Hi Marta, we've got the go-ahead from our biggest customer, the learning-toy company. They want a table-top companion robot for children from about four: language lessons, songs, video and dancing. We build it and they sell it under their name, and they reopen the price every year. Treat it as a mid-priced product. It has to feel solid next to a tablet, but every part will be requoted, so use ordinary bought parts wherever they do the job. Plan on 30,000 a year.

Their lessons run on a 7-inch, 800 x 480 screen with five-point touch, and that screen is the robot's face. It has to see the child, and also read picture cards lying on the table about a hand's width in front of it. Parents need to reach USB 2.0, a 3.5 mm headphone socket and a microSD card without tools. It charges from the customer's 5 V, 2 A adapter with the 5.5 x 2.5 plug, and runs 3 hours at an average of 4.5 W. For dancing it should spin on the spot and dash at 0.14 m/s or more, on tables up to 1.5 mm out of flat. It needs arms that the child can play with.

It will be grabbed. Allow for 50 N from a child's hand on the face with the body held, on the power button, on an arm at the end of its travel, on a hand pulled outward, and from a thumb on whatever drives it along. It's for dry rooms only, and it has to pass the EN 71 toy tests. The carton gives us 250 wide, 150 deep and 320 high, and I want it under 1.4 kg so that a small child can carry it.

The designer's answer:

## What a child does to it

The parts add up to about 1.2 kg, or 11.8 N. The hard cases come from hands:

- 50 N on the middle of the face, 95 mm above the torso's deck, bends the neck with 50 × 0.095 = 4.8 N m.
- 50 N at a hand, 45 mm from the shoulder's axis, gives 2.25 N m.
- Three hours at 4.5 W take 13.5 Wh.

## Where the motion and the eyes go

| Choice | Taken | Weighed against | Why the other loses |
|---|---|---|---|
| Reading cards | second camera under the chin | one camera above the screen | the face leans back, so a card 150 mm ahead of the seam lies about 85° off the top camera's axis |
| Head | fixed | turning neck | 50 N at an ear, 112 mm out, is 5.6 N m, so it needs a third drive and a clutch; the body already turns the face |
| Arms | posed by hand, held by friction | one motor each | two more gear trains, each needing a clutch against 2.25 N m |
| Stance | four rollers | two wheels at the toes, one castor at the heel | the side tipping line lies 26 mm from the middle instead of 65 |
| Drive wheels | sprung, midway | rigid, midway | a rigid wheel hangs free over a 1.5 mm dip |

The face leans back 21°. That suits an eye 400 mm away and 150 mm above the screen's centre. The chin camera looks 32° forward of straight down from 142 mm up, so its axis meets the table 82 mm ahead of the toes.

## Wheels that keep the table

Each foot holds a complete drive that swings on the toe roller's pin, 44 mm ahead of the axle. The wheel moves 2 mm up and 2 mm down. A coil spring gives 1.8 N on a lug 66 mm from that pin. With the drive's own weight, this puts about 2.9 N on the tyre, and 2.1 N at its lowest.

The rollers don't steer, so they scrub sideways in a spin. They carry 11.8 − 5.8 = 6 N. With friction of 0.25 and a mean lever of 49 mm, that resists with 74 N mm. The tyres run 106 mm apart, so each needs 0.7 N.

| At each wheel | Torque |
|---|---|
| Needed to spin | 0.7 N × 15.5 mm = 11 mN m |
| Tyre skids, friction 0.6 | 27 mN m |
| Motor, rated | 0.7 mN m × 105 × 0.66 = 48.5 mN m |
| Clutch slips | 100 mN m |

Four stages of 10 and 32 teeth give 3.2⁴ = 105 to 1. The size 130 motor runs at 13,000 rpm free, which leaves about 100 rpm under load, or 0.16 m/s on a 31 mm wheel. On the table the tyre skids before the clutch slips. The clutch is there for a hand that turns the wheel, and it limits the force on the final gear's teeth to 0.1 N m / 8 mm = 12.5 N.

A thumb pressing the wheel up drives the gear case against a fin in the foot. The fin stands about 9 mm beside the wheel's plane, so braces tie the case's hinge eye to its wall and to the motor's socket. The 3 mm axle then sees about 100 MPa (50 N × 5.2 mm on 2.65 mm³), which is light for steel.

## Shoulders and neck that bear a tug

The shoulder peg turns in split bores in the torso. A rubber ring squeezed by 20% is to hold the pose, which has to be tested after the rubber has set, and a key meets stops at 75° forward and 40° back. At a stop, 2.25 N m on an 8 mm radius is 281 N. Over 3.95 × 2.4 mm of contact that is 30 MPa. Acetal bears this well, but the ABS plate has little in hand. A hand pulled outward bends the peg with up to 2.25 N m, or 29 MPa on the 78 mm³ at the ring's groove; the notch there has yet to be worked out.

The neck is a keyed tube, 34 mm outside and about 29 mm inside. Under 4.8 N m it carries 2.8 MPa, and about 5 MPa when the push comes at the face's top edge, 175 mm above the deck. Its bore passes the ten-way plug, which is 22 mm wide.

## What is moulded and what is not

At 30,000 a year, tools for the shells pay back, and one moulding can carry bosses, ribs and seats that would otherwise be separate parts. Head, torso and arms all part in one upright plane. Head and torso have walls of 2.4 mm and the arms 2 mm, most ribs are 1 to 1.4 mm at the tip, and cores have 0.6° of draft. The foot domes are moulded with the torso halves, so their downward bosses need slides.

| Pieces | Material | Process |
|---|---|---|
| Head, torso and arm halves, soles, gear cases and covers, wheels, carrier, button, ears, badges, collar, surround | ABS | injection moulding |
| Neck | PC-ABS | injection moulding, slide for the bore |
| Shoulder pegs, gears, clutches, rollers | acetal | injection moulding |
| Chin lens | acrylic | injection moulding, gated on its bezel |
| Axles | C10C steel, nickel plated | cold heading |
| Drive springs | stainless steel 304 | coiling |
| Tyres; microphone boot | natural rubber; silicone | pressing |
| Display gasket, battery pads | foam | die cutting |
| Five kinds of circuit board | FR4 | placing and reflow |

Acetal goes into the gears, clutches, rollers and pegs, which slide or flex most. ABS does for the other hard mouldings except the neck and the lens: it takes cement and a good surface, and the greased axle turns in its bores at no more than 0.021 m/s under load.

Bought parts are mostly common sizes: two 18650 cells in parallel, 130 motors, a 40 mm speaker, standard pins, an O-ring in each shoulder, JST PH plugs and thread-forming screws in two diameters. Roller and gear pins can come up to 0.5 mm over length, so their seats leave 0.8 mm.

## One cable through the neck

The main board sits behind the display, which keeps the display, touch and camera flexes short. Charger and motor bridges sit on a second board in the torso, near the battery. Only one ten-way harness passes the neck, with the speaker's and the microphone's wires at opposite ends of its plugs. A pair runs to each motor, with a loop that lets the drive swing and the sole drop far enough to unplug it.

## Closing it up, and opening it again

1. Build each drive and lay it in its sole with rollers and spring.
2. Fit display, cameras, main board and port board in the head; lay in ears and neck, then close it with four screws.
3. Load the front torso shell with button, boards, collar and battery. Lay head and arms in their seats.
4. Close the back with four screws, plug in the drives, and fit each sole with four screws from below.

A worn drive comes out with its sole. The battery needs the soles and the back off, which also keeps it from children.

## Against the brief

| Target | Verdict |
|---|---|
| 250 × 150 × 320 mm | met without the prop named below: 224 × 136 × 286 |
| Under 1.4 kg | met on the parts tally: 1.2 kg, which leaves 0.2 kg for the prop and the edge sensors |
| 7-inch 800 × 480 screen, five-point touch | met |
| Sees the child and reads cards | to be tested: the aim is right, the width of view is unproved, as is the chin camera's focus at 167 mm; both need the maker's data |
| USB, headphones, card without tools | met: all open in the back of the head, and a dish bares 4 mm of the card |
| Customer's adapter | met: 5.5 × 2.5 socket, 5 V, 2 A inlet |
| 3 hours at 4.5 W | to be tested: 3.7 V × 4 Ah / 4.5 W = 3.3 h with a new pack; below 13.5 / 14.8 = 91% of its capacity it misses, so it needs 18650 cells of higher capacity |
| Spin; dash at 0.14 m/s | to be tested, also with a nearly empty pack: 0.16 m/s worked out at 3.7 V |
| Table 1.5 mm out of flat | met for drive: the wheels follow 2 mm each way |
| 50 N on face, button, arms and drive | to be tested; the arm's stop plate, the groove in its peg and the deck round the neck are the places to watch: all three must be worked out before release, and thickened if they fall short |
| EN 71 | to be tested; the slot under the clutch is 4.4 mm, too narrow for a child's finger |
| 30,000 a year | not shown: the processes suit it, but cavities and cycle times aren't worked out |
| Mid price, parts easy to requote | not costed; display and processor are the hardest to swap |

Dry rooms excuse the missing seals in the last of these weak spots; its fluff and the second stay open, and the other two are misses and need a change:

- A press on the middle of the screen of more than about 3 N tips the robot back (11.8 N × 54 mm / 205 mm), or slides it: the screen is high, the heel rollers stand only 54 mm back, and there are no brakes. It needs a fold-out prop behind the heels, with a rubber foot because the tyres hold only 0.6 × 5.8 N = 3.5 N, and its reach worked out from a child's firm tap at the screen's top edge; folded for dancing, it must fit the carton's 150 mm. A harder push still tips or slides it unless the body is held, and with the prop folded 3 N is still enough, so the buyer has to agree that lessons ask for a touch only with it out.
- Four rollers can rock on a twisted table, although the tyres keep driving. I have to ask the buyer whether it may; if not, a heel roller needs a sprung seat.
- Without encoders, a long dance drifts from its starting point. That can take it over the table's edge and onto a child, so each sole needs edge sensors, front and rear, that stop both motors. Their places between rollers and screws, and their leads to the motor board, have to be worked out. The feet end only 13.5 mm behind the heel rollers' pins, so the controller has to give the motors 1.5 V instead of 3.7 when both run backward: 13,000 × 1.5 / 3.7 / 105 = 50 rpm, or 0.08 m/s at most. The stopping distance has to be tested both ways.
- The gears are closed in against fluff, but wheel and clutch run in the open, where a test with fluff must show whether they need a shield, and nothing is sealed against spills.

I haven't put the prop or the edge sensors into the model below yet, and I won't release it without both.

design.py (build123d, millimetres) builds the pieces and their assembly, and ends with product, the parts list, where each made piece names the folder of its shop programs. Part 1 of 3:

FILE: design.py
import math
from functools import cache

from build123d import *

# The robot looks along -y, its left is +x, and all shells part in the plane y = 0.

# Mouldings
WALL = 2.4  # shells
RIB = 1.4  # at its tip
DRAFT = 0.6  # degrees on ribs, bosses and cores
PAST = 1.5  # round shapes have their middle this far beyond the parting, which gives them draft
LIP, LIP_FROM, LIP_TO, LIP_PLAY = 1.6, 1.35, 2.25, 0.15  # height of the lip, its faces under the skin, play

# Head
FACE_Y, FACE_Z, FACE_TILT = -42.7, 214, 21
HEAD_ROWS = [  # share of the way from seam to face, half width, top, bottom, widest line, fullness above and below
    (0.0, 110.5, 286.3, 121.8, 205, 2.7, 2.7),
    (0.2, 110.0, 286.2, 124.0, 205.5, 2.7, 2.6),
    (0.4, 109.1, 286.1, 127.9, 206.5, 2.7, 2.6),
    (0.6, 107.5, 285.9, 133.2, 208, 2.7, 2.65),
    (0.8, 104.9, 285.3, 139.6, 210, 2.7, 2.8),
    (1.0, 101.2, 284.2, 147.0, 212.5, 2.7, 3.05),
]
SKULL_ROWS = [(0, 1), (12, 0.982), (24, 0.946), (36, 0.892), (46, 0.826), (54, 0.745), (60, 0.64), (63.5, 0.54), (65.3, 0.44), (66, 0.34)]  # y, share of the seam's outline
SKULL_Y = SKULL_ROWS[-1][0]
EAR_X, EAR_Z, EAR_D, EAR_DISC_D, EAR_SLOPE = 112, 204.5, 44, 37.8, 42

# Torso and feet
TORSO_ROWS = [(17.8, 1), (18.3, 12), (20.7, 24.5), (26, 37), (33.5, 47), (43, 53), (54, 56.3), (65.5, 58), (77, 58.6), (89, 57.4), (100, 54.4), (111, 49.6), (121, 43.4), (131, 35.7)]  # z, half width
TORSO_DEPTH, TORSO_FULL = 0.925, 2.15  # depth over width; fullness
BIB_STEP = 1.7  # chest and shoulders lie this much under the belly
BIB_AXIS = 110  # the bevel of that step is turned about an upright axis this far behind the seam
BIB_FRONT = [(51, 30), (50.3, 46), (48.3, 63), (45, 80), (38.6, 94), (33, 101.5), (25, 108), (10, 114), (0, 116)]  # ahead of the seam, z
BIB_REAR = [(70, 110), (10, 114), (0, 114.7)]
NECKLINE = [(0, 122.9), (21, 125.5), (36, 129.2)]  # the rim under the head: from the seam, z
COLLAR_TIP, COLLAR_RISE, COLLAR_ROUND, COLLAR_LEAN = 111.3, 0.175, 35, 1.5
FOOT_X, FOOT_W, FOOT_L, FOOT_H, FOOT_FULL = 56.2, 45.8, 67.5, 39.1, 2.3  # centre, half width, half length, height, fullness
SOLE_Z, SOLE_TOP, SOLE_TUCK = 3.5, 10.3, 4.6

# Arms
ARM_X, ARM_Z, ARM_LEAN = 67, 85.7, 30
ARM_L, ARM_W, ARM_T, ARM_FULL, ARM_EGG = 29, 21.5, 12.5, 2.2, 0.1  # half length, width and thickness; fullness; wider at the top
ARM_BLEND = 2  # round the flat that faces the torso
ARM_WALL = 2
SHOULDER_X, SHOULDER_Z, SHOULDER_TILT = 55.7, 99, 20
BADGE_OUT, BADGE_UP, BADGE_TILT, BADGE_LAND = 8.5, 9, 10, 0.5  # its seat on the arm, from the arm's middle
BADGE_L, BADGE_W, BADGE_H, BADGE_WALL = 17.8, 15.8, 4, 1.6  # half length, half width, crown
STAR_AT, STAR_R, STAR_H = -5.5, 9.5, 1.3
CHEVRONS, CHEVRON_W, CHEVRON_L, CHEVRON_H, CHEVRON_SLOPE = (6.5, 12), 3, 24, 0.5, 26
BADGE_PEGS, BADGE_PEG_D = (-8, 6), 2.4
ARM_PINS, ARM_PIN_D, ARM_PIN_L = [(1.5, -17, 12), (1.5, 1, 18.5)], 2.2, 4  # across and along the arm, depth of the socket

# Shoulder, along its axis from the arm's flat
PEG_D, PEG_SQUARE, PEG_FLANGE, PEG_CORE, PEG_PLAY = 11.9, 10, 21, 5.6, 0.1
PADDLE_W, PADDLE_T, PADDLE_UP, PADDLE_DOWN = 18, 3.2, 6, 13.5
PADDLE_RIBS = (4.4, -10.5)  # they hold it against the arm's flat wall
PLATE_IN, PLATE_OUT = -14, -11.6  # the inner bearing plate of the torso; the wall is the outer bearing
KEY_W, KEY_R = 3, 10
RING_AT, RING_BORE, RING_CORD, RING_GROOVE, RING_PLATE = -7.4, 9.5, 1.5, 9.7, 2  # friction ring, squeezed by 20% in a plate of its own
SWING_FORWARD, SWING_BACK = 75, 40

# Thread-forming screws for plastics: diameter, length, head, pilot hole, clearance hole
LARGE, LARGE_L, LARGE_HEAD, LARGE_PILOT, LARGE_CLEAR = 2.6, 10, 4.9, 2.05, 2.9
SMALL, SMALL_L, SMALL_HEAD, SMALL_PILOT, SMALL_CLEAR = 2, 8, 3.8, 1.6, 2.3
SPEAKER_SCREW_L = 8
LARGE_BOSS, SMALL_BOSS, WELL_D, WELL_BOSS, SEAT = 5.6, 4.4, 5.8, 8.4, 2  # SEAT: plastic under a screw's head

# Face: x across and v up the face, depths behind the glass's front
GLASS_HALF, GLASS_UP, GLASS_DOWN, GLASS_MID, GLASS_FULL, GLASS_T = 99, 74.4, 67.9, -1.6, (2.7, 3.05), 1.6
SCREEN_W, SCREEN_H = 159, 96  # the clear window of the glass
CAMERA_V, CAMERA_WINDOW = 57, 6
LEDGE_FRONT, LEDGE_BACK = 1.7, 4
GASKET_T, GASKET_W, GASKET_WINDOW = 2, 3.2, (SCREEN_W + 1.6, SCREEN_H + 1.6, 1)  # foam, squeezed to 1.4
DISPLAY_W, DISPLAY_H, DISPLAY_T, DISPLAY_BACK = 165, 104, 3.5, 8.9
CAMERA_W, CAMERA_T, BARREL_D, BARREL_L, CAMERA_FLEX = 8.5, 4.2, 4.5, 2.2, 6
CHIN_Y, CHIN_Z, CHIN_TILT, CHIN_D = -61, 142, 32, 10
CHIN_SEAT, CHIN_CONE, CHIN_TUBE, CHIN_L = 1.4, 33, 6.7, 4.5
DOME_R, DOME_T, DOME_TOP, ACRYLIC_INDEX = 6.8, 1.3, 0.1, 1.49  # the chin's window: outer radius, thickness, crown over the bezel
TOUCH_SLOT = (24, -58)

# Inside the head
EAR_FOOT, EAR_FLANGE_D, EAR_FLANGE_T, EAR_LEDGE = 106.1, 48, 1.6, 2.6
HEAD_SCREWS = [(50, 267), (42, 154.5)]  # x, z
CARRIER_T, CARRIER_RIB, CARRIER_EAR, CARRIER_SCREWS = 1.8, 3, 2.2, [(89, 22), (89, -22)]
DOWEL_D, DOWEL_OUT, DOWEL_PLAY = 3, 4, 0.15  # two pins of the head, between those screws, locate the carrier
FLEX_SLOT = (0, -42, 32, 5)  # in the carrier: x, v, size
BOARD_T, BOARD_CORNER = 1.2, 2
MAIN_W, MAIN_H, MAIN_V, MAIN_POST, MAIN_HOLES = 100, 64, 4, 8.5, (92, 56)
CPU_X, CPU_W, CPU_H, SINK = 8, 21, 1.6, (21, 10, 2, 6)  # the processor, and its heat sink: width, height, base, fins
MAIN_SITES = {"display": (0, -26.5), "touch": (-26, -26.5), "chin camera": (29, -26.5), "top camera": (0, 26.5), "ports": (-26, 26.5), "antenna": (37, 27), "harness": (-45, 0)}
PORT_W, PORT_H, PORT_T, PORT_Y, PORT_Z, PORT_HOLES = 64, 34, 1.6, 50.6, 196, (26, 24)  # four screws stand round the sockets
PORT_SITES = {"usb": (16, 0), "audio": (0, 0), "card": (-18, 0), "flex": (0, -11.8)}
USB_W, USB_H, CARD_W, CARD_H, JACK_D, PORT_L = 13.1, 5.7, 13.6, 2.6, 6, 14.5  # USB 2.0 type A, microSD, 3.5 mm audio
USB_SLOT, USB_LEGS = (2.3, 1.3), ((-6.57, -1.3, 90), (6.57, -1.3, 90), (0, 2.88, 0))  # for the legs of the standard upright socket's shell
CARD_L, DISH_DEEP, DISH_FLOOR, DISH_MOUTH = 11.7, 3.5, (16, 11), (19, 25)  # a dish for finger and thumb bares 4 mm of the card
ANTENNA_Z = 221
VENTS, VENT_W, VENT_H, VENT_WEB = (163, 168, 173, 238, 243, 248), 13, 2, 2.5  # three slots a row

# Neck
NECK_D, NECK_WALL, NECK_PLAY = 34, 2.2, 0.1
DECK_Z, DECK_T, NECK_TOP = 107.5, 2, 133.2
FLANGE_T, FLANGE_X, FLANGE_Y, NECK_KEY = 2.6, 26, 21, (22, 3)
NECK_RIBS, TOP_FLANGE_X = (19.5, 26), 30
LEAD_NOTCH = (27, 31, 4)  # in the deck: x from and to, depth

# Chest
BUTTON_Z, BUTTON_Y, BUTTON_TILT, BUTTON_HALF, SURROUND_HALF, BUTTON_FULL = 82.4, -52.6, 4, 8.3, 11, 3.4
MIC_Z, MIC_SLOT = 117.2, (3.2, 2)
BUTTON_PAD, BUTTON_FLANGE, BUTTON_BOARD_Y = -46.6, 1.2, -40.5
BUTTON_PLAY, SWITCH_TRAVEL, OVERTRAVEL = 0.3, 0.25, 0.2  # to the plunger, on to the click, and on to the button's feet as the board gives
BUTTON_BOARD, BUTTON_HOLES, BUTTON_PADS, SWITCH_H = (40, 14), 33.4, ((-9, 1.8), (-9, -1.8)), 5
MIC_FLOOR, BOOT_D, BOOT_L = -36.9, 6.2, 3
COLLAR_TAB_X, COLLAR_TAB_Y, COLLAR_TAB_L = 31, -9, 31

# Inside the torso
BODY_SCREWS, BODY_JOINT = [(37, 60, 20), (33, 99, 17)], -18  # x, z, depth of the pilot; where the bosses meet
DRIVER_W, DRIVER_H, DRIVER_Y, DRIVER_Z, DRIVER_HOLES = 60, 40, -28, 74, (52, 32)
DRIVER_SITES = {"harness": (0, 15.5, 10), "battery": (-7.4, -15.5, 5), "charger": (6, -15.5, 2), "left motor": (-17.5, -15.5, 2), "right motor": (17.5, -15.5, 2), "microphone": (-17, 15.5, 2), "button": (17, 15.5, 2), "speaker": (25, 5, 2)}  # x, y, ways
PLUG_PITCH, SOCKET_H, PLUG_TOP = 2, 6, 8  # JST PH
CELL_D, PACK_L, PACK_Z, CRADLE_X, PAD = 18.6, 68, 38.3, 20, (56, 14, 2)
PAD_SQUEEZE, PAD_CORNER, PACK_PLAY = 0.6, 2, 0.15
SPEAKER_Y, SPEAKER_Z, GRILLE_R, GRILLE_PITCH, GRILLE_SLOT = 39.2, 78, 16, 4.2, 2.2
GRILLE_RIB_X, GRILLE_RIB_Y, GRILLE_WEB = 5.3, 45, 2.4  # two ribs cross behind the grille's bars
INLET_Y, INLET_Z = 45.5, 47

# Feet, from the middle of the robot. It stands on four rollers; each drive swings on its toe roller's pin, and a spring keeps its tyre on the floor.
TOE, ROLLER_D, ROLLER_W = (74, -44), 15, 5
HEEL = (FOOT_X, 54)  # as far back as the foot allows
ROLLER_PIN_D, TOE_PIN_L, HEEL_PIN_L, PIN_DROP = 3, 40, 16, 0.1  # hardened; a lifted robot's pins drop this far
PIN_ROOM = 0.8  # end room of roller and gear pins, which are sold up to 0.5 over their length
POST, CHEEK, PIN_END = (2.9, 4.8), (5.3, 7.3), ((HEEL_PIN_L + PIN_ROOM) / 2, 9.6)  # from a roller's middle: the dome's posts over its pin, the sole's cheeks under it, and the walls at its ends
GUARD_X, GUARD_Z = 38, 26  # the wall between lead and clutch
CLUTCH_ROOM, CLUTCH_SLOT = 0.4, 4.4  # the sole's trough under the clutch, and the slot in it, too narrow for a child's finger
SOLE_T, SOLE_BOSS_Z, SOLE_SCREWS = 2, 11.5, [(34, -45, 16.5), (58, -55, 15.5), (38, 47, 17.5), (74, 47, 17.5)]  # x, y, depth of the pilot
FLOAT, STOP_FIN_X, STOP_RIB = 2, 61, 1.4  # the wheel rises and drops this far, to a fin in the dome, close beside the wheel, and a rib on the sole
SPRING_WIRE, SPRING_D, SPRING_COILS, SPRING_FREE, SPRING_L = 0.5, 8, 7, 22.5, 13  # 1.8 N on the lug: 2.9 N on each tyre, 2.1 at its lowest
SPRING_POST, WASHER = 5.2, (3.2, 9, 0.8)

# Wheel drive: x along the robot, y up, z outward along the axle
PLAY, END_PLAY = 0.15, 0.2  # of all that turns: on the diameter, and at each end
WHEEL_D, RIM_D, RIM_BORE, WHEEL_FROM, WHEEL_TO, WHEEL_WEB, WHEEL_HUB = 31, 24, 20, -11.5, -2.5, -4.3, -11
BEAD, TYRE_STRETCH = 0.6, 0.3  # the ring round the rim; the tyre's bore is moulded this much tight a side
DRIVE_X, AXLE_D, AXLE_TIP_D, AXLE_SEAT_D, AXLE_NECK_D, AXLE_END, AXLE_HEAD = 60, 3, 2.6, 3.2, 4, -19, (6, 1.4)
MODULE, PINION_TEETH, GEAR_TEETH, SHIFT, PINION_TIP, BACKLASH = 0.5, 10, 32, 0.4, 3.1, 0.05
GEAR_W, PINION_W, FINAL_W, FIRST_LEVEL, LEVEL_STEP = 2.5, 3.6, 3, 4.2, 3.2
TRAIN = (180, 126, 234, 140)  # the way from each shaft to the next, from the axle to the motor; the first and third gear's tips pass 0.9 apart
PIN_D, PIN_L = 1.5, 18
CASE_OUTLINE = [(10.2, -10), (10.2, 8.6), (0, 18.8), (-25.6, 18.8), (-35.8, 8.6), (-35.2, -10)]
CASE_FLOOR, CASE_TOP, CASE_WALL, COVER_T, CASE_SCREWS = 2, 18.1, 1.5, 2, [(-1.2, 15.6), (-32, -6.8)]
BARREL_OUT, BARREL_FROM, BARREL_TO = 5.4, -12.8, 6.5  # the case's eye on the toe pin
BRACE_SLOPE, BRACE_T, BRACE_H, BRACE_OUT_L, BRACE_IN_L = 45, 1.6, 6, 13, 9.3  # ribs from the eye to the case's wall and to the motor's socket
LUG_X, LUG_Z, LUG_T, LUG_W, LUG_SLOT = 22, -7, 2, 11, 6.4  # the spring's seat, in the wheel's plane
MOTOR_D, MOTOR_FLATS, MOTOR_L, MOTOR_BOSS, MOTOR_SHAFT, MOTOR_TAGS = 20.1, 15.1, 25, 6.1, 2, 6.6  # size 130
SHAFT_OUT, PINION_CAP, MOTOR_HOLES, MOTOR_SCREW = 9, 1, 6.2, (2, 4, 4)  # the shaft's end, the pinion's floor on it, the face's M2 holes from the axis; screw, length, head
TERMINAL_BOARD, TERMINAL_GAP, TERMINAL_X, TERMINAL_SOCKET = (27, 11), 1.8, -4, -9.5  # on the motor's tags: size, from its end, middle from its axis, socket
NOTCHES, NOTCH_R, NOSE_R, NOSE_L = 12, 10.8, 10.6, 1.6  # slip clutch: 0.1 N m either way, with 30 MPa in its fingers and in the last gear's teeth
FINGERS, FINGER_R, FINGER_T, FINGER_W, FINGER_TIP, FINGER_ROOT, CLUTCH_END = 3, 9, 1, 4, -5, -17.5, -19.5

# Microphone capsule, loudspeaker and charging socket as sold
MIC_D = 4  # diameter of the can
MIC_H = 1.5  # height of the can, without terminals and cloth (0.2)
MIC_FELT = 2.6  # diameter of the dust cloth
MIC_PORT = 0.5  # sound hole under the cloth
MIC_PITCH = 1.7  # between the terminals
MIC_PAD = 0.9  # solder pad
MIC_PAD_T = 0.2  # how far the solder stands out behind
MIC_PIN_D = 0.4  # pin diameter (a capsule without pins: within the solder)
MIC_PIN_L = 0.2  # how far the pins stand out behind (without pins: the solder's height)
SPEAKER_W = 40  # frame's width, both ways
SPEAKER_DEEP = 18  # depth behind the flange
SPEAKER_CUT = 37  # cut-out
SPEAKER_PITCH = 33  # between the screw holes, both ways
SPEAKER_HOLE = 3.2  # screw hole
SPEAKER_TRAY = 8  # basket depth
SPEAKER_MAG = 30  # magnet diameter
SPEAKER_MAG_T = 6  # magnet thickness
SPEAKER_MAG_ID = 14  # magnet's hole
SPEAKER_PLATE = 2  # thickness of each steel plate at the magnet
INLET_PIN = 2.45  # centre pin
INLET_MOUTH = 6.3  # opening for the plug
INLET_FLANGE = 13.8  # flange diameter
INLET_FLANGE_H = 2  # flange height
INLET_NECK = 12  # major diameter of the neck's thread
INLET_FLATS = 11  # across the neck's two flats
INLET_LEN = 14  # neck length behind the panel's front
INLET_DEEP = 10  # depth that the plug enters
INLET_PANEL = 2  # panel thickness as drawn
INLET_NUT = 14  # nut, across flats
INLET_NUT_H = 4.3  # nut height
INLET_TAGS = [[0, 0], [0, -4], [0, 4]]  # solder tags, as [x, y]: centre pin, sleeve, switch
INLET_TAG = [2.2, 0.4, 4.5]  # tag: width, thickness, length


def sin(degrees):
    return math.sin(math.radians(degrees))


def cos(degrees):
    return math.cos(math.radians(degrees))


def tan(degrees):
    return math.tan(math.radians(degrees))


def toward(degrees, length, start=(0, 0)):
    return (start[0] + length * cos(degrees), start[1] + length * sin(degrees))


FACE = Plane((0, FACE_Y, FACE_Z), x_dir=(1, 0, 0), z_dir=(0, -cos(FACE_TILT), sin(FACE_TILT)))
SHOULDER = Plane((SHOULDER_X, 0, SHOULDER_Z), x_dir=(0, 1, 0), z_dir=(cos(SHOULDER_TILT), 0, sin(SHOULDER_TILT)))
ARM = Plane((ARM_X, 0, ARM_Z), x_dir=(cos(ARM_LEAN), 0, sin(ARM_LEAN)), z_dir=(-sin(ARM_LEAN), 0, cos(ARM_LEAN)))
BADGE = Plane(ARM.from_local_coords((BADGE_OUT, 0, BADGE_UP)), x_dir=(0, 1, 0), z_dir=(cos(ARM_LEAN + BADGE_TILT), 0, sin(ARM_LEAN + BADGE_TILT)))
OTHER_SIDE = Rot(0, 0, 180)  # the right arm and ear are the left ones turned round
BACK = Plane(FACE.offset(-DISPLAY_BACK).origin, x_dir=(-1, 0, 0), z_dir=-FACE.z_dir)  # behind the display
CHIN = Plane((0, CHIN_Y, CHIN_Z), x_dir=(1, 0, 0), z_dir=(0, -sin(CHIN_TILT), -cos(CHIN_TILT)))
EAR = Plane((0, 0, EAR_Z), x_dir=(0, 0, 1), z_dir=(1, 0, 0))
DRIVE = Plane((DRIVE_X, 0, WHEEL_D / 2), x_dir=(0, 1, 0), z_dir=(1, 0, 0))
SIDES = (Location(), OTHER_SIDE)
HANDS = (1, -1)  # left and right
FRONT, REAR = -1, 1

CENTRES = MODULE * (PINION_TEETH + GEAR_TEETH) / 2 - 0.05  # under load the gears part by the play of their bores
STAGE = GEAR_TEETH / PINION_TEETH  # four stages: 105 to 1
SHAFTS = [(0, 0)]  # axle, three pins, motor
for way in TRAIN:
    SHAFTS.append(toward(way, CENTRES, SHAFTS[-1]))
LEVELS = [FIRST_LEVEL + k * LEVEL_STEP for k in (3, 2, 1, 0, 0)]  # the underside of the gear on each shaft
ROLLER_Z = ROLLER_D / 2
PIVOT = (TOE[1], ROLLER_Z - WHEEL_D / 2)  # the toe pin, as the drive sees it
BARREL_MIDDLE = (BARREL_FROM + BARREL_TO) / 2
DRIVE_SWING = round(math.degrees(math.asin(FLOAT / -TOE[1])), 1)
SPRING_AT = (DRIVE_X + LUG_Z, LUG_X)
SPRING_TOP = WHEEL_D / 2 + SPRING_L
TOE_PIN_X, HEEL_PIN_X = TOE[0] + HEEL_PIN_L / 2 - TOE_PIN_L, HEEL[0] - HEEL_PIN_L / 2  # their inner ends
EYE_CHEEK = (DRIVE_X + BARREL_FROM - END_PLAY - 2, DRIVE_X + BARREL_FROM - END_PLAY)  # the cheek at the inner end of the case's eye
BUTTON_TRAVEL = BUTTON_PLAY + SWITCH_TRAVEL
TAG_HOLES = [(hand * MOTOR_TAGS - TERMINAL_X, 0) for hand in (1, -1)]


# ---------------------------------------------------------------- features that many pieces share


def across(y):
    """The plane square to the pull of the shells at y; its sketch axes are x and z."""
    return Plane.XZ.offset(-y)


def facing(side, x, y, z):
    """An upright plane that looks to the front or to the rear."""
    return Plane((x, y, z), x_dir=(-side, 0, 0), z_dir=(0, side, 0))


def down(x, y, z):
    """A level plane that looks down."""
    return Plane((x, y, z), x_dir=(1, 0, 0), z_dir=(0, 0, -1))


def pairs(places):
    """Each place on the left and on the right."""
    return [(hand * x, *rest) for x, *rest in places for hand in (1, -1)]


def corners(w, h):
    return pairs([(w / 2, h / 2), (w / 2, -h / 2)])


def turned(profile, place=Plane.XY):
    """A profile of (radius, height) turned about the z axis of a plane."""
    with BuildPart() as body:
        with BuildSketch(Plane(place.origin, place.x_dir, -place.y_dir)):
            Polygon(*profile, align=None)
        revolve(axis=Axis(place.origin, place.z_dir))
    return body.part


def pillar(tip, long, d):
    """A boss, or the pin that cores one: d at its tip, thickening along the tip's plane's z."""
    return Solid.make_cone(d / 2, d / 2 + long * tan(DRAFT), long, tip)


def pilot(mouth, depth, d, above=0.2):
    """The cored hole of a thread-forming screw, with a lead-in that is open to this far above its mouth."""
    r = d / 2 + 0.02
    entry = [(0, -above), (r + 0.52, -above)] if above > 0.2 else [(0, -0.2)]
    return turned([*entry, (r + 0.5, -0.2), (r, 0.3), (r - depth * tan(DRAFT), depth), (0, depth)], mouth)


def blade(tip, long, x0, x1, y0, y1):
    """A rib, or the steel that forms a notch: a rectangle at its tip, thickening along the tip's plane's z."""
    grow = 2 * long * tan(DRAFT)
    with BuildPart() as rib:
        with BuildSketch(tip.offset(long)):
            with Locations(((x0 + x1) / 2, (y0 + y1) / 2)):
                Rectangle(abs(x1 - x0) + grow, abs(y1 - y0) + grow)
        extrude(amount=-long, taper=DRAFT)
    return rib.part


def ribs(side, x0, x1, z0, z1, long=70):
    """A left and a right rib that run from the seam to the wall of a shell."""
    return [blade(facing(side, 0, -1.5 * side, 0), long, hand * x0, hand * x1, z0, z1) for hand in (1, -1)]


def notch(side, depth, half, z0, z1):
    """A notch in such ribs, open at the seam; z0 to z1 at its floor."""
    return blade(facing(-side, 0, side * depth, 0), depth + 2, -half, half, z0, z1)


def slab(plane, face, back, ahead):
    """A face on a plane, drawn along the pull of the shells from y + back to y + ahead."""
    return Solid.extrude(Pos(0, back, 0) * (plane * face), (0, ahead - back, 0))


# ---------------------------------------------------------------- the skin


def oval(half, up, down=None, full=2.0, full_down=None, start=90, count=32):
    """A closed smooth outline about the origin: fullness 2 is an ellipse, 4 nearly a rounded square."""
    points = []
    for k in range(count):
        c, s = cos(start + 360 * k / count), sin(start + 360 * k / count)
        n, high = (full, up) if s >= 0 else (full_down or full, down or up)
        reach = (abs(c) ** n + abs(s) ** n) ** (-1 / n)
        points.append((half * c * reach, high * s * reach))
    return Face(Wire([Edge.make_spline(points, periodic=True, parameters=list(range(count + 1)))]))


@cache
def face_skin(inset=0.0):
    """The front of the head from the seam to the face; with an inset, the room under that skin, open at the seam."""
    with BuildPart() as skin:
        for share, half, top, bottom, mid, full, full_down in HEAD_ROWS:
            tilt = math.degrees(math.atan(share * tan(FACE_TILT)))
            y = share * (FACE_Y + (mid - FACE_Z) * tan(FACE_TILT)) if share or not inset else 1
            with BuildSketch(Plane((0, y, mid), x_dir=(1, 0, 0), z_dir=(0, -cos(tilt), sin(tilt)))):
                add(oval(half - inset * (1 + 0.1 * share), (top - mid - inset) / cos(tilt), (mid - bottom - inset * (1 - 0.05 * share)) / cos(tilt), full, full_down, -45))
        loft()
    return skin.part


def seam_outline(inset=0.0, share=1.0):
    _, half, top, bottom, mid, full, full_down = HEAD_ROWS[0]
    return Pos(0, mid) * oval(share * (half - inset), share * (top - mid - inset), share * (mid - bottom - inset), full, full_down, -45)


@cache
def skull_skin(inset=0.0):
    """The back of the head."""
    with BuildPart() as skin:
        for y, share in SKULL_ROWS:
            with BuildSketch(across(y * (1 - inset / SKULL_Y) if y or not inset else -1)):
                add(seam_outline(inset * (1 + 0.25 * (share < 0.95)), share))
        loft()
    return skin.part


@cache
def egg(inset):
    with BuildPart() as torso:
        for k, (z, half) in enumerate(TORSO_ROWS):
            (z0, half0), (z1, half1) = TORSO_ROWS[max(k - 1, 0)], TORSO_ROWS[min(k + 1, len(TORSO_ROWS) - 1)]
            normal = Vector(z1 - z0, half0 - half1).normalized() * inset if k else Vector(0, -inset)
            with BuildSketch(Plane((0, PAST, z - normal.Y))):
                add(oval(half - normal.X, half * TORSO_DEPTH + PAST * (half / 60) - normal.X, full=TORSO_FULL))
        loft()
    return torso.part


def foot_outline(inset=0.0, share=1.0):
    return oval(share * (FOOT_W - inset), share * (FOOT_L - inset), full=FOOT_FULL)


@cache
def dome(inset):
    """The left foot."""
    with BuildPart() as foot:
        for angle in (0, 13, 26, 39, 51, 62, 72, 81, 89):
            with BuildSketch(Plane((FOOT_X, PAST, SOLE_TOP - PAST + (FOOT_H - inset) * sin(angle)))):
                add(oval((FOOT_W - inset) * cos(angle), (FOOT_L + PAST - inset) * cos(angle), full=FOOT_FULL))
        loft()
    return foot.part


@cache
def body_skin(side, inset=0.0):
    """Torso and feet of the front or the rear shell, up to a little beyond the seam."""
    with BuildPart() as bevel:
        with BuildSketch(Plane((0, BIB_AXIS, 0), x_dir=(1, 1, 0), z_dir=(1, -1, 0))):
            with BuildLine():
                edge = [(0.8 * inset - ahead - BIB_AXIS, z - inset) for ahead, z in (BIB_REAR if side == REAR else BIB_FRONT)]
                Spline(*edge)
                Polyline(edge[-1], (-BIB_AXIS / 2, edge[-1][1]), (-BIB_AXIS / 2, 0), (edge[0][0], 0), edge[0])
            make_face()
        revolve(axis=Axis((0, BIB_AXIS, 0), (0, 0, 1)), revolution_arc=90)
    foot = dome(inset).split(across(0.8), Keep.TOP)
    with BuildPart() as skin:
        add(egg(inset).split(across(0.8), Keep.TOP))
        add(bevel.part, mode=Mode.INTERSECT)
        add(egg(inset + BIB_STEP).split(across(0.8), Keep.TOP))
        add([foot, foot.mirror(Plane.YZ)])
    return skin.part.mirror(Plane.XZ) if side == REAR else skin.part


@cache
def arm_skin(inset=0.0):
    """The left arm's front half, flat toward the torso and under the badge; both flats have draft."""
    with BuildPart() as skin:
        for angle in (-87, -72, -54, -36, -18, 0, 18, 36, 54, 72, 87):
            girth = cos(angle) ** (2 / ARM_FULL) * (1 + ARM_EGG * sin(angle))
            with BuildSketch(Plane(ARM.from_local_coords((0, PAST, (ARM_L - inset) * sin(angle))), ARM.x_dir, ARM.z_dir)):
                add(oval((ARM_T - inset) * girth, (ARM_W + PAST - inset) * girth, count=16))
        loft()
        split(bisect_by=across(0.6 * bool(inset)), keep=Keep.TOP)
        for flat, way in ((SHOULDER, 1), (BADGE, -1)):
            split(bisect_by=Plane(flat.offset(way * inset).origin, z_dir=way * flat.z_dir + (0, tan(DRAFT), 0)), keep=Keep.TOP)
            if flat is SHOULDER and not inset:
                fillet([edge for edge in skin.faces(Select.LAST).filter_by(GeomType.PLANE).sort_by(Axis.Y)[0].edges() if edge.geom_type != GeomType.LINE], ARM_BLEND)
    return skin.part


# ---------------------------------------------------------------- head


def head_stock(side):
    """What stands inside either head shell: the ribs that hold the neck, and the pads behind the ears."""
    stock = [rib for x in NECK_RIBS for rib in ribs(side, x, x + RIB, DECK_Z, NECK_TOP + 6)]
    return stock + ribs(side, EAR_FOOT - 1.6, EAR_X, EAR_Z - EAR_FLANGE_D / 2 - 2, EAR_Z + EAR_FLANGE_D / 2 + 2, 35)


def ear_cones(side):
    rim = EAR_D / 2 + 0.7
    cone = turned([(0, EAR_X - 12), (rim + 12 * tan(EAR_SLOPE), EAR_X - 12), (rim, EAR_X), (0, EAR_X)], EAR)
    half = cone.split(facing(side, 0, 0, 0), Keep.TOP)
    return [half, half.mirror(Plane.YZ)]


def head_seats(side):
    """Half of the seats for ear rings and neck."""
    bore, groove, x0, x1 = EAR_D / 2 + 0.1, EAR_FLANGE_D / 2 + 0.15, EAR_FOOT - 0.1, EAR_FOOT + EAR_FLANGE_T + 0.1
    ear = turned([(0, x0 - 9), (bore + 4, x0 - 9), (bore + 2, x0 - 1.8), (bore, x0 - 1.3), (bore, x0 - 0.1), (groove, x0), (groove, x1), (bore, x1 + 0.1), (bore, EAR_X + 1), (0, EAR_X + 1)], EAR)
    neck = Solid.make_cylinder(NECK_D / 2 + 0.15, NECK_TOP - DECK_Z, Plane.XY.offset(DECK_Z))
    thinner = FLANGE_Y * tan(DRAFT) - NECK_PLAY / 2
    return [ear, ear.mirror(Plane.YZ), neck, notch(side, FLANGE_Y + NECK_PLAY, TOP_FLANGE_X, NECK_TOP - FLANGE_T + thinner, NECK_TOP - thinner)]


def head_lip(outer, inner, y0, y1, play=0.0):
    """The band along the seam for lip and rebate; it stops short of ears and neck."""
    with BuildPart() as band:
        with BuildSketch(across(y0)):
            add(seam_outline(outer))
            add(seam_outline(inner), mode=Mode.SUBTRACT)
            with Locations((0, EAR_Z)):
                Rectangle(3 * EAR_X, EAR_D + 18 - 2 * play, mode=Mode.SUBTRACT)
            with Locations((0, NECK_TOP)):
                Rectangle(2 * TOP_FLANGE_X + 4 - 2 * play, 40, mode=Mode.SUBTRACT)
        extrude(amount=y0 - y1)
    return band.part


def carrier_screws():
    """Under the heads of the carrier's screws, looking to the rear."""
    return [facing(REAR, *BACK.from_local_coords((x, v, CARRIER_EAR))) for x, v in pairs(CARRIER_SCREWS)]


def carrier_dowels():
    """Where the head's two pins pass the middle of the carrier's plate, looking to the rear."""
    return [facing(REAR, *BACK.from_local_coords((x, 0, CARRIER_T / 2))) for x, _ in pairs(CARRIER_SCREWS[:1])]


def boss_cores(more=0.0):
    """The long lower bosses are cored out from under the glass."""
    return [pillar(facing(FRONT, x, more - LARGE_L - 2, z), 62, 4.2 + 2 * more) for x, z in pairs(HEAD_SCREWS[1:])]


@cache
def make_head_front():
    with BuildPart() as room:
        add(face_skin(WALL))
        split(bisect_by=FACE.offset(-LEDGE_BACK), keep=Keep.BOTTOM)
        add(head_stock(FRONT), mode=Mode.SUBTRACT)
        for place, d in zip(HEAD_SCREWS, (LARGE_BOSS, LARGE_BOSS + 1.4)):
            add([pillar(facing(FRONT, x, 2, z), 75, d) for x, z in pairs([place])], mode=Mode.SUBTRACT)
        add([pillar(facing(FRONT, *screw.origin), 12, SMALL_BOSS).split(BACK, Keep.BOTTOM) for screw in carrier_screws()], mode=Mode.SUBTRACT)
        r = DOWEL_D / 2
        add([turned([(0, -9), (r + 9 * tan(DRAFT), -9), (r - 0.03, DOWEL_OUT - 2), (r - 0.8, DOWEL_OUT), (0, DOWEL_OUT)], dowel) for dowel in carrier_dowels()], mode=Mode.SUBTRACT)
    with BuildPart() as shell:
        add(face_skin())
        fillet(shell.faces().sort_by(Axis(FACE.origin, FACE.z_dir))[-1].edges(), 0.8)
        add(ear_cones(FRONT))
        add(room.part, mode=Mode.SUBTRACT)
        add(head_seats(FRONT), mode=Mode.SUBTRACT)
        add(head_lip(LIP_FROM, LIP_TO, -0.3, LIP))
        # the glass lies in a recess, on a ledge with openings for screen, camera and touch flex
        recess = Pos(0, GLASS_MID) * oval(GLASS_HALF + 0.2, GLASS_UP + 0.2 + LEDGE_FRONT * tan(FACE_TILT), GLASS_DOWN + 0.15, *GLASS_FULL, -45)
        add(slab(FACE.offset(-LEDGE_FRONT), recess, 0, -4), mode=Mode.SUBTRACT)
        with BuildSketch(mode=Mode.PRIVATE) as openings:
            RectangleRounded(SCREEN_W + 1.6, SCREEN_H + 1, 1)
            with Locations((0, CAMERA_V)):
                Ellipse(BARREL_D / 2 + 0.4, BARREL_D / 2 + 0.8)
            with Locations(TOUCH_SLOT):
                SlotOverall(9, 2.6)
        add([slab(FACE.offset(-(LEDGE_FRONT + LEDGE_BACK) / 2), face, 2, -2) for face in openings.faces()], mode=Mode.SUBTRACT)
        add(chin_hole(), mode=Mode.SUBTRACT)
        add(boss_cores(), mode=Mode.SUBTRACT)
        add([pilot(facing(FRONT, x, 0, z), depth, LARGE_PILOT) for place, depth in zip(HEAD_SCREWS, (16, LARGE_L)) for x, z in pairs([place])], mode=Mode.SUBTRACT)
        add([pilot(facing(FRONT, *screw.origin).offset(2.9), SMALL_L - 2.3, SMALL_PILOT, 1.6) for screw in carrier_screws()], mode=Mode.SUBTRACT)
    return shell.part


def chin_hole(out=1.0):
    """A conical seat and an upright hole behind it, so that a slide draws out of both downward."""
    floor = CHIN_D / 2 + 0.05 - CHIN_SEAT * tan(CHIN_CONE)
    seat = Solid.make_cone(floor, floor + (CHIN_SEAT + out) * tan(CHIN_CONE), CHIN_SEAT + out, CHIN.offset(-CHIN_SEAT))
    return seat + Solid.extrude(Face(Wire.make_circle(floor, CHIN.offset(-CHIN_SEAT))), (0, 0, 2.2))


def screw_wells(places, floor, long, more=0.0):
    """The wells in a rear shell, down to the seats of its screws."""
    return [pillar(facing(REAR, x, floor + SEAT - more, z), long, WELL_D + 2 * more) for x, z, *_ in pairs(places)]


def screw_holes(places, floor):
    return [Solid.make_cylinder(LARGE_CLEAR / 2, SEAT + 2, facing(REAR, x, floor - 1, z)) for x, z, *_ in pairs(places)]


def card_dish(more=0.0):
    """The hollow round the card's slot; with more, the wall behind it."""
    ports = facing(REAR, 0, SKULL_Y, PORT_Z)
    with BuildPart() as dish:
        for depth, (w, h), r in ((DISH_DEEP + more, DISH_FLOOR, 4), (-0.5, DISH_MOUTH, 8)):
            with BuildSketch(ports.offset(-depth)):
                with Locations(PORT_SITES["card"]):
                    RectangleRounded(w + 1.6 * more, h + 1.6 * more, r + 0.8 * more)
        loft()
    return dish.part


@cache
def make_head_rear():
    ports = facing(REAR, 0, PORT_Y, PORT_Z)
    bosses = [(Plane(ports.from_local_coords((x, y)), ports.x_dir, ports.z_dir), 10 if x * PORT_SITES["card"][0] > 0 else 12) for x, y in corners(*PORT_HOLES)]
    with BuildPart() as room:
        add(skull_skin(WALL))
        add(head_stock(REAR) + [card_dish(WALL - 0.4)], mode=Mode.SUBTRACT)
        add([pillar(facing(REAR, x, -2, z), SKULL_Y, WELL_BOSS) for x, z in pairs(HEAD_SCREWS)], mode=Mode.SUBTRACT)
        add([pillar(boss, 20, SMALL_BOSS) for boss, _ in bosses], mode=Mode.SUBTRACT)
    with BuildPart() as shell:
        add(skull_skin())
        add(ear_cones(REAR))
        add([room.part, card_dish()], mode=Mode.SUBTRACT)
        add(head_seats(REAR), mode=Mode.SUBTRACT)
        add(head_lip(LIP_FROM - LIP_PLAY, WALL + 1, -0.5, LIP + LIP_PLAY, 0.5), mode=Mode.SUBTRACT)
        add(screw_wells(HEAD_SCREWS, 0, SKULL_Y) + screw_holes(HEAD_SCREWS, 0), mode=Mode.SUBTRACT)
        add([pilot(boss, depth, SMALL_PILOT) for boss, depth in bosses], mode=Mode.SUBTRACT)
        with BuildSketch(ports.offset(4)):  # openings for the sockets, and vents
            with Locations(PORT_SITES["usb"]):
                RectangleRounded(USB_W + 0.7, USB_H + 0.7, 0.5)
            with Locations(PORT_SITES["audio"]):
                Circle(JACK_D / 2 + 0.3)
            with Locations(PORT_SITES["card"]):
                RectangleRounded(CARD_W + 0.7, CARD_H + 0.7, 0.5)
            with Locations([(0, z - PORT_Z) for z in VENTS]):
                with GridLocations(VENT_W + VENT_WEB, 0, 3, 1):
                    SlotOverall(VENT_W, VENT_H)
        extrude(amount=SKULL_Y - PORT_Y, mode=Mode.SUBTRACT)
    return shell.part


def make_ear_ring():
    outer, inner, high = EAR_D / 2, EAR_DISC_D / 2 + 0.05, EAR_X - EAR_FOOT
    with BuildPart() as ring:
        with BuildSketch(Plane.XZ):
            Polygon((inner - 2, 0), (EAR_FLANGE_D / 2, 0), (EAR_FLANGE_D / 2, EAR_FLANGE_T), (outer, EAR_FLANGE_T), (outer - 0.06, high), (inner + 0.05, high), (inner, EAR_LEDGE), (inner - 2, EAR_LEDGE), align=None)
        revolve(axis=Axis.Z)
        fillet(ring.edges().group_by(Axis.Z)[-1], 0.4)
    return ring.part


def make_ear_disc():
    r, high, dish = EAR_DISC_D / 2, EAR_X - EAR_FOOT - EAR_LEDGE - 0.1, 1.2
    with BuildPart() as disc:
        with BuildSketch(Plane.XZ):
            with BuildLine():
                Polyline((0, high - dish), (0, 0), (r, 0), (r - 0.05, high), (r - 0.8, high))
                TangentArc((0, high - dish), (r - 0.8, high), tangent=(1, 0))
            make_face()
        revolve(axis=Axis.Z)
    return disc.part


def make_chin_lens():
    """A domed window in a bezel; its hollow side cancels the dome, so that it has no power and the camera keeps its focus."""
    r, tube, bore = CHIN_D / 2, CHIN_TUBE / 2, BARREL_D / 2 + 0.05
    inner_r, under = DOME_R - DOME_T * (1 - 1 / ACRYLIC_INDEX), DOME_TOP - DOME_T
    edge = lambda radius, crown: (bore, crown - radius + math.sqrt(radius**2 - bore**2))
    with BuildPart() as lens:
        with BuildSketch(Plane.XZ):
            with BuildLine():
                Polyline(edge(DOME_R, DOME_TOP), (bore + 0.4, 0), (r - 0.2, 0), (r - 0.2, -0.3), (r - CHIN_SEAT * tan(CHIN_CONE), -CHIN_SEAT), (tube, -CHIN_SEAT), (tube - 0.03, -CHIN_L), (bore + 0.03, -CHIN_L), edge(inner_r, under))
                TangentArc((0, under), edge(inner_r, under), tangent=(1, 0))
                Line((0, under), (0, DOME_TOP))
                TangentArc((0, DOME_TOP), edge(DOME_R, DOME_TOP), tangent=(1, 0))
            make_face()
        revolve(axis=Axis.Z)
    return lens.part


def make_display_gasket():
    w, h, r = GASKET_WINDOW
    with BuildPart() as gasket:
        with BuildSketch():
            RectangleRounded(w + 2 * GASKET_W, h + 2 * GASKET_W, r + GASKET_W)
            RectangleRounded(w, h, r, mode=Mode.SUBTRACT)
        extrude(amount=GASKET_T)
    return gasket.part


def make_display_carrier():
    """Its plate is taped on the display's back; fences toward -z hold display and camera, ribs and posts stand toward +z.
    The camera's flex leaves between two corner stops and folds over the plate's open edge, so that its wide end passes no slot."""
    w, h, pocket = DISPLAY_W / 2 + 0.2, DISPLAY_H / 2 + 0.2, CAMERA_W / 2 + 0.1
    fence, crest = Plane.XY.offset(-DISPLAY_T + 0.6), Plane((0, 0, CARRIER_T + CARRIER_RIB), x_dir=(1, 0, 0), z_dir=(0, 0, -1))
    posts = [(x, y + MAIN_V) for x, y in corners(*MAIN_HOLES)]
    with BuildPart() as carrier:
        with BuildSketch() as plate:
            Rectangle(2 * (w + RIB + 0.2), 2 * (h + RIB + 0.2))
            chamfer(plate.vertices(), 7)
            with Locations((0, CAMERA_V)):
                RectangleRounded(2 * (pocket + RIB + 0.5), 2 * (pocket + RIB + 0.5), 1)
            with Locations(pairs([(CARRIER_SCREWS[0][0], 0)])):  # each slot grips one of the head's slanting pins, by its near and its far edge
                RectangleRounded(12, 10, 2)
                SlotOverall(DOWEL_D / cos(FACE_TILT) + CARRIER_T * tan(FACE_TILT) + DOWEL_PLAY, DOWEL_D + DOWEL_PLAY, rotation=90, mode=Mode.SUBTRACT)
            with Locations(FLEX_SLOT[:2]):
                SlotOverall(*FLEX_SLOT[2:], mode=Mode.SUBTRACT)
        extrude(amount=CARRIER_T)
        for hand in (1, -1):
            add([blade(fence, DISPLAY_T, hand * 15, hand * 65, up * h, up * (h + RIB)) for up in (1, -1)])
            add(blade(fence, DISPLAY_T, hand * w, hand * (w + RIB), -38, 38))
            add(blade(fence, DISPLAY_T, hand * pocket, hand * (pocket + RIB), CAMERA_V - pocket + 1.5, CAMERA_V + pocket + 0.5))
            add(blade(fence, DISPLAY_T, hand * (CAMERA_FLEX / 2 + 0.4), hand * (pocket + 0.9), CAMERA_V + pocket, CAMERA_V + pocket + RIB))
            add([blade(crest, CARRIER_RIB + 0.5, hand * (x - 0.6), hand * (x + 0.6), 6.2 - h, h - 6.2) for x in (22, MAIN_HOLES[0] / 2, 66, w - 2.5)])
        add([blade(crest, CARRIER_RIB + 0.5, 2.5 - w, w - 2.5, -y - 0.6, -y + 0.6) for y in (6 - h, posts[2][1], MAIN_V, posts[0][1], h - 6)])
        add([pillar(Plane((x, y, MAIN_POST), z_dir=(0, 0, -1)), MAIN_POST - 1, SMALL_BOSS) for x, y in posts])
        add([pilot(Plane((x, y, MAIN_POST), z_dir=(0, 0, -1)), MAIN_POST - 1.1, SMALL_PILOT) for x, y in posts], mode=Mode.SUBTRACT)
        for x, v in pairs(CARRIER_SCREWS):  # ears, sloped so that their screws lie along the pull of the head
            with BuildSketch(Plane.YZ.offset(x - math.copysign(1, x))):
                Polygon((v - 5, 0), (v + 3, 0), (v + 3, CARRIER_EAR - 3 * tan(FACE_TILT)), (v - 5, CARRIER_EAR + 5 * tan(FACE_TILT)), align=None)
            extrude(amount=5, both=True)
            with BuildSketch():
                with Locations((x, v - CARRIER_EAR * tan(FACE_TILT) / 2)):
                    SlotOverall(SMALL_CLEAR + 1, SMALL_CLEAR, rotation=90)
            extrude(amount=2 * CARRIER_EAR, mode=Mode.SUBTRACT)
    return carrier.part


def make_neck():
    """A hollow spigot: two flanges and a key grip the torso's deck, the top flange lies in the head's ribs."""
    low = DECK_Z - NECK_PLAY / 2 - FLANGE_T
    with BuildPart() as neck:
        with BuildSketch(Plane.XZ):
            for half, z in ((FLANGE_X, low), (FLANGE_X, DECK_Z + DECK_T + NECK_PLAY / 2), (TOP_FLANGE_X, NECK_TOP - FLANGE_T)):
                with Locations((0, z + FLANGE_T / 2)):
                    Rectangle(2 * half, FLANGE_T)
        extrude(amount=FLANGE_Y, both=True, taper=DRAFT)
        with BuildSketch(Plane.XY.offset(low + 1)):
            Circle(NECK_D / 2)
        extrude(amount=NECK_TOP - low - 2)
        with Locations((0, 0, DECK_Z + DECK_T / 2)):
            Box(2 * NECK_KEY[0], NECK_KEY[1], DECK_T + 2)
        add(neck_bore(), mode=Mode.SUBTRACT)
    return neck.part


def neck_bore(long=NECK_TOP - DECK_Z + 6):
    return pillar(Plane.XY.offset(DECK_Z - FLANGE_T - 1), long, NECK_D - 2 * NECK_WALL - 0.3)


# ---------------------------------------------------------------- torso, collar and button


def above_neckline():
    """The room of the head over the torso's rim."""
    with BuildPart() as room:
        with BuildSketch(Plane.YZ):
            with BuildLine():
                ThreePointArc(*NECKLINE)
                Polyline(NECKLINE[-1], (150, NECKLINE[-1][1]), (150, 200), (-5, 200), (-5, NECKLINE[0][1]), NECKLINE[0])
            make_face()
        extrude(amount=150, both=True)
    return room.part


def above_collar_line():
    """All over the V in which the collar sits."""
    with BuildSketch() as vee:
        Polygon((0, COLLAR_TIP), (150, COLLAR_TIP + 150 * COLLAR_RISE), (150, 210), (-150, 210), (-150, COLLAR_TIP + 150 * COLLAR_RISE), align=None)
        fillet(vee.vertices().sort_by(Axis.Y)[0], COLLAR_ROUND)
    fall = Vector(0, -1, -tan(COLLAR_LEAN))
    return Solid.extrude(Pos(fall * -5) * (Plane.XZ * vee.face()), fall * 155)


def on_shoulder(side):
    """The seam at the left shoulder: x along the shoulder's axis, y up, z into the shell."""
    return Plane(SHOULDER.origin, x_dir=-side * SHOULDER.z_dir, z_dir=(0, side, 0))


def sole_screws(side):
    return [screw for screw in pairs(SOLE_SCREWS) if side * screw[1] > 0]


def swung(x, y, way):
    """Where a point of the drive lies, as y and z of the robot, with the wheel at its highest (1) or lowest (-1)."""
    point = Vector(x - PIVOT[0], y - PIVOT[1]).rotate(Axis.Z, way * DRIVE_SWING)
    return TOE[1] + point.X, ROLLER_Z + point.Y


def body_stock(side):
    """What stands inside either body shell: deck, shoulder plates, battery cradle, and bosses in the feet."""
    deck = blade(facing(side, 0, -1.5 * side, 0), 55, -60, 60, DECK_Z + 1.5 * tan(DRAFT), DECK_Z + DECK_T - 1.5 * tan(DRAFT))
    plates = [blade(on_shoulder(side).offset(-1.5), 40, -side * z0, -side * z1, low, high)
              for z0, z1, low, high in ((PLATE_IN, PLATE_OUT, -13, 14.4), (RING_AT - RING_PLATE / 2, RING_AT + RING_PLATE / 2, -8.5, 8.5))]
    cradle = ribs(side, CRADLE_X, CRADLE_X + RIB, PACK_Z - CELL_D / 2 - 4, PACK_Z + CELL_D / 2 + 3.4, 55)
    stops = ribs(side, PACK_L / 2 + 0.5, PACK_L / 2 + 0.5 + RIB, PACK_Z - 2, PACK_Z + 8, 45)
    bosses = [pillar(Plane((x, y, SOLE_BOSS_Z)), FOOT_H - 8, LARGE_BOSS) for x, y, _ in sole_screws(side)]
    return [deck, *plates, *(plate.mirror(Plane.YZ) for plate in plates), *cradle, *stops, *bosses]

def pin_posts(side):
    """They reach down from the domes and saddle the rollers' pins, close beside the hubs; a third one holds the toe pin's inner end."""
    x, y = TOE if side == FRONT else HEEL
    spans = [(x + hand * POST[0], x + hand * POST[1], 2.6) for hand in HANDS]
    if side == FRONT:
        spans.append((TOE_PIN_X + 0.6, EYE_CHEEK[0] - 0.5, 1.9))  # slimmer behind, where the motor swings
    with BuildPart() as posts:
        add([blade(Plane((0, y, ROLLER_Z + 0.6)), FOOT_H - 8, hand * x0, hand * x1, -2.6, back) for x0, x1, back in spans for hand in HANDS])
        with Locations(Plane((0, y, ROLLER_Z - 0.08), z_dir=(1, 0, 0))):
            Cylinder(ROLLER_PIN_D / 2 + 0.1, 2 * (FOOT_X + FOOT_W), mode=Mode.SUBTRACT)
    return posts.solids()


def shoulder_seat(side):
    """Half of the peg's bore, and the sector in which its key swings to the stop. The key points away from the hand, so that the bore is whole where a pull on the hand loads it."""
    swing = SWING_FORWARD if side == REAR else SWING_BACK
    bore = Solid.make_cylinder(PEG_D / 2 + PEG_PLAY, 3 - PLATE_IN, SHOULDER.offset(PLATE_IN - 1))
    with BuildPart() as seat:
        with BuildSketch(SHOULDER.offset(PLATE_IN - 0.5)):
            Circle(KEY_R + 0.3)
            with Locations(Rot(0, 0, -side * swing) * Pos(side * (KEY_W / 2 + 10), 0)):
                Rectangle(20, 40, mode=Mode.SUBTRACT)
            with Locations(Rot(0, 0, -side * swing) * Pos(0, -10)):
                Rectangle(40, 20, mode=Mode.SUBTRACT)
            with Locations((-side * 11, 0)):
                Rectangle(20, 40, mode=Mode.SUBTRACT)
        extrude(amount=PLATE_OUT - PLATE_IN + 1)
        add(bore)
    return seat.part


def body_seats(side):
    shoulder = shoulder_seat(side)
    neck = Solid.make_cylinder(NECK_D / 2 + 0.15, DECK_T + 2, Plane.XY.offset(DECK_Z - 1))
    key = notch(side, NECK_KEY[1] / 2 + NECK_PLAY, NECK_KEY[0] + NECK_PLAY, DECK_Z - 1, DECK_Z + DECK_T + 1)
    pack = notch(side, CELL_D + PAD[2] - PAD_SQUEEZE, PACK_L / 2 - 2, PACK_Z - CELL_D / 2 - PACK_PLAY, PACK_Z + CELL_D / 2 + PACK_PLAY)
    pilots = [pilot(Plane((x, y, SOLE_BOSS_Z)), depth, LARGE_PILOT) for x, y, depth in sole_screws(side)]
    return [shoulder, shoulder.mirror(Plane.YZ), neck, key, pack, *pilots]


def body_lip(outer, inner, y0, y1, play=0.0):
    """The band along the seam for lip and rebate: up the torso's sides and over the feet."""
    def cut(solid):
        return solid.split(across(0), Keep.TOP).faces().filter_by(Plane.XZ).sort_by(SortBy.AREA)[-1]
    bands = []
    for skin, x, z0, z1 in ((egg, 30, 54, 86), (dome, FOOT_X + 4, SOLE_TOP + 4, 60)):
        window = Face.make_rect(80, z1 - z0 + 2 * play, Plane((x + 40 - play, 0, (z0 + z1) / 2), (1, 0, 0), (0, -1, 0)))
        strip = Solid.extrude(Pos(0, y0, 0) * ((cut(skin(outer)) & window) - cut(skin(inner))).face(), (0, y1 - y0, 0))
        bands += [strip, strip.mirror(Plane.YZ)]
    return bands


def body_shell(side, stock):
    with BuildPart() as room:
        add(body_skin(side, WALL))
        add(body_stock(side) + stock, mode=Mode.SUBTRACT)
    with BuildPart() as shell:
        add(body_skin(side))
        split(bisect_by=facing(side, 0, 0, 0))
        split(bisect_by=Plane.XY.offset(SOLE_TOP))
        add(above_neckline() if side == REAR else above_collar_line(), mode=Mode.SUBTRACT)
        add(room.part, mode=Mode.SUBTRACT)
        foot = body_skin(side, WALL / 2)
        add([post & foot for post in pin_posts(side)])
        add(body_seats(side), mode=Mode.SUBTRACT)
    return shell.part


def button_outline(half):
    return oval(half, half, full=BUTTON_FULL, start=-90, count=24)


def driver_holes():
    return [(x, DRIVER_Z + z) for x, z in corners(*DRIVER_HOLES)]


@cache
def make_body_front():
    button = facing(FRONT, 0, BUTTON_PAD, BUTTON_Z)
    screws = [(facing(FRONT, x, BODY_JOINT, z), LARGE_BOSS, depth, LARGE_PILOT) for x, z, depth in pairs(BODY_SCREWS)]
    screws += [(facing(FRONT, x, DRIVER_Y, z), LARGE_BOSS, 14, LARGE_PILOT) for x, z in driver_holes()]
    screws += [(facing(FRONT, x, BUTTON_BOARD_Y, z), SMALL_BOSS, SMALL_L - 0.6, SMALL_PILOT) for x, z in pairs([(BUTTON_HOLES / 2, BUTTON_Z)])]
    pad = slab(button, button_outline(SURROUND_HALF + 1.7), 0, -8)
    _, highest = swung(CASE_OUTLINE[2][0] - 1.7, CASE_OUTLINE[2][1], 1)
    fins = ribs(FRONT, STOP_FIN_X, STOP_FIN_X + RIB, highest, SOLE_TOP + FOOT_H, 38)  # the gear cases rise to them
    with BuildPart() as shell:
        add(body_shell(FRONT, [pad, *fins, *(pillar(mouth, depth + 12, d) for mouth, d, depth, _ in screws)]))
        add([pilot(mouth, depth, d) for mouth, _, depth, d in screws], mode=Mode.SUBTRACT)
        add(button_hole(), mode=Mode.SUBTRACT)
        add(blade(facing(REAR, 0, -LEAD_NOTCH[2], 0), LEAD_NOTCH[2] + 1, -LEAD_NOTCH[1], -LEAD_NOTCH[0], DECK_Z - 1, DECK_Z + DECK_T + 1), mode=Mode.SUBTRACT)
        add(body_lip(LIP_FROM, LIP_TO, -0.3, LIP))
    return shell.part


def button_hole():
    with BuildPart() as hole:
        for y, more in ((BUTTON_PAD + 0.5, 0.16), (BUTTON_Y - 2, 0.05)):
            with BuildSketch(facing(FRONT, 0, y, BUTTON_Z)):
                add(button_outline(SURROUND_HALF + more))
        loft()
    return hole.part


def inlet_pocket(more=0.0):
    return pillar(facing(REAR, 0, INLET_Y - more, INLET_Z), 12, 15 + 2 * more)


@cache
def make_body_rear():
    speaker = facing(REAR, 0, SPEAKER_Y, SPEAKER_Z)
    bosses = [facing(REAR, x, SPEAKER_Y + 0.8, SPEAKER_Z + z) for x, z in corners(SPEAKER_PITCH, SPEAKER_PITCH)]
    baffle = turned([(17.6, 2), (19, 2), (19.15, 16), (17.45, 16)], speaker)  # seals on the speaker's rim
    tubes = [pillar(facing(REAR, x, BODY_JOINT, z), 70, WELL_BOSS) for x, z, _ in pairs(BODY_SCREWS)]
    inlet = facing(REAR, 0, INLET_Y - INLET_PANEL, INLET_Z)
    grille_ribs = [blade(facing(REAR, x, GRILLE_RIB_Y, SPEAKER_Z), 11, -0.6, 0.6, -17.6, 17.6) for x in (GRILLE_RIB_X, -GRILLE_RIB_X)]
    with BuildPart() as shell:
        add(body_shell(REAR, [baffle, *grille_ribs, pillar(inlet, 12, 18.6), *tubes, *(pillar(boss, 14, LARGE_BOSS) for boss in bosses)]))
        add([tube.split(facing(REAR, 0, 0, 0), Keep.BOTTOM) for tube in tubes])
        add(screw_wells(BODY_SCREWS, BODY_JOINT, 70) + screw_holes(BODY_SCREWS, BODY_JOINT), mode=Mode.SUBTRACT)
        add([pilot(boss, SPEAKER_SCREW_L, LARGE_PILOT) for boss in bosses], mode=Mode.SUBTRACT)
        add(inlet_pocket(), mode=Mode.SUBTRACT)
        with BuildSketch(inlet.offset(-1)):  # M12 with two flats, for the 5.5 x 2.5 charging socket
            Circle(6.1)
            Rectangle(13, 11.2, mode=Mode.INTERSECT)
        extrude(amount=INLET_PANEL + 2, mode=Mode.SUBTRACT)
        with BuildSketch(speaker):  # grille
            for z in (k * GRILLE_PITCH for k in range(-3, 4)):
                start, end = GRILLE_RIB_X + GRILLE_WEB / 2, math.sqrt(GRILLE_R**2 - z**2)
                with Locations((0, z)):
                    SlotOverall(2 * GRILLE_RIB_X - GRILLE_WEB, GRILLE_SLOT)
                with Locations(pairs([((start + end) / 2, z)])):
                    SlotOverall(end - start, GRILLE_SLOT)
        extrude(amount=20, mode=Mode.SUBTRACT)
        add(body_lip(LIP_FROM - LIP_PLAY, WALL + 1, -0.5, LIP + LIP_PLAY, 0.5), mode=Mode.SUBTRACT)
    return shell.part


def collar_tabs(long=COLLAR_TAB_L):
    """Two legs that stand on the deck, just inside the wall."""
    return [blade(facing(FRONT, 0, COLLAR_TAB_Y, 0), long, x - RIB / 2, x + RIB / 2, DECK_Z + DECK_T + 0.6, NECKLINE[0][1] - 1.5) for x in (COLLAR_TAB_X, -COLLAR_TAB_X)]


@cache
def make_collar():
    mic = facing(FRONT, 0, MIC_FLOOR + BOOT_L, MIC_Z)
    with BuildPart() as room:
        add(egg(BIB_STEP + WALL))
        add(pillar(mic, 12, BOOT_D + 2.4), mode=Mode.SUBTRACT)
    with BuildPart() as collar:
        add(egg(BIB_STEP))
        split(bisect_by=facing(FRONT, 0, 0, 0))
        add(above_collar_line(), mode=Mode.INTERSECT)
        add([above_neckline().mirror(Plane.XZ), room.part], mode=Mode.SUBTRACT)
        for tab in collar_tabs():
            add([tab & egg(BIB_STEP + WALL + 0.1), tab & egg(BIB_STEP + WALL / 2) & above_collar_line()])
        with BuildSketch(mic):
            Circle(BOOT_D / 2)
        extrude(amount=BOOT_L, mode=Mode.SUBTRACT)
        with BuildSketch(mic):
            SlotOverall(*MIC_SLOT)
        extrude(amount=12, mode=Mode.SUBTRACT)
    return collar.part


def make_microphone_boot():
    r, bore, port = BOOT_D / 2 + 0.1, MIC_D / 2 - 0.1, MIC_FELT / 2 + 0.3
    with BuildPart() as boot:
        with BuildSketch(Plane.XZ):
            Polygon((bore, 0), (r, 0), (r, BOOT_L - 0.4), (r - 0.4, BOOT_L), (port, BOOT_L), (port, BOOT_L - 1), (bore, BOOT_L - 1), align=None)
        revolve(axis=Axis.Z)
    return boot.part


def button_face(below):
    """The leaning face of button and surround, seen from the pad in the shell."""
    return Plane((0, 0, BUTTON_PAD - BUTTON_Y - below), x_dir=(1, 0, 0), z_dir=(0, sin(BUTTON_TILT), cos(BUTTON_TILT)))
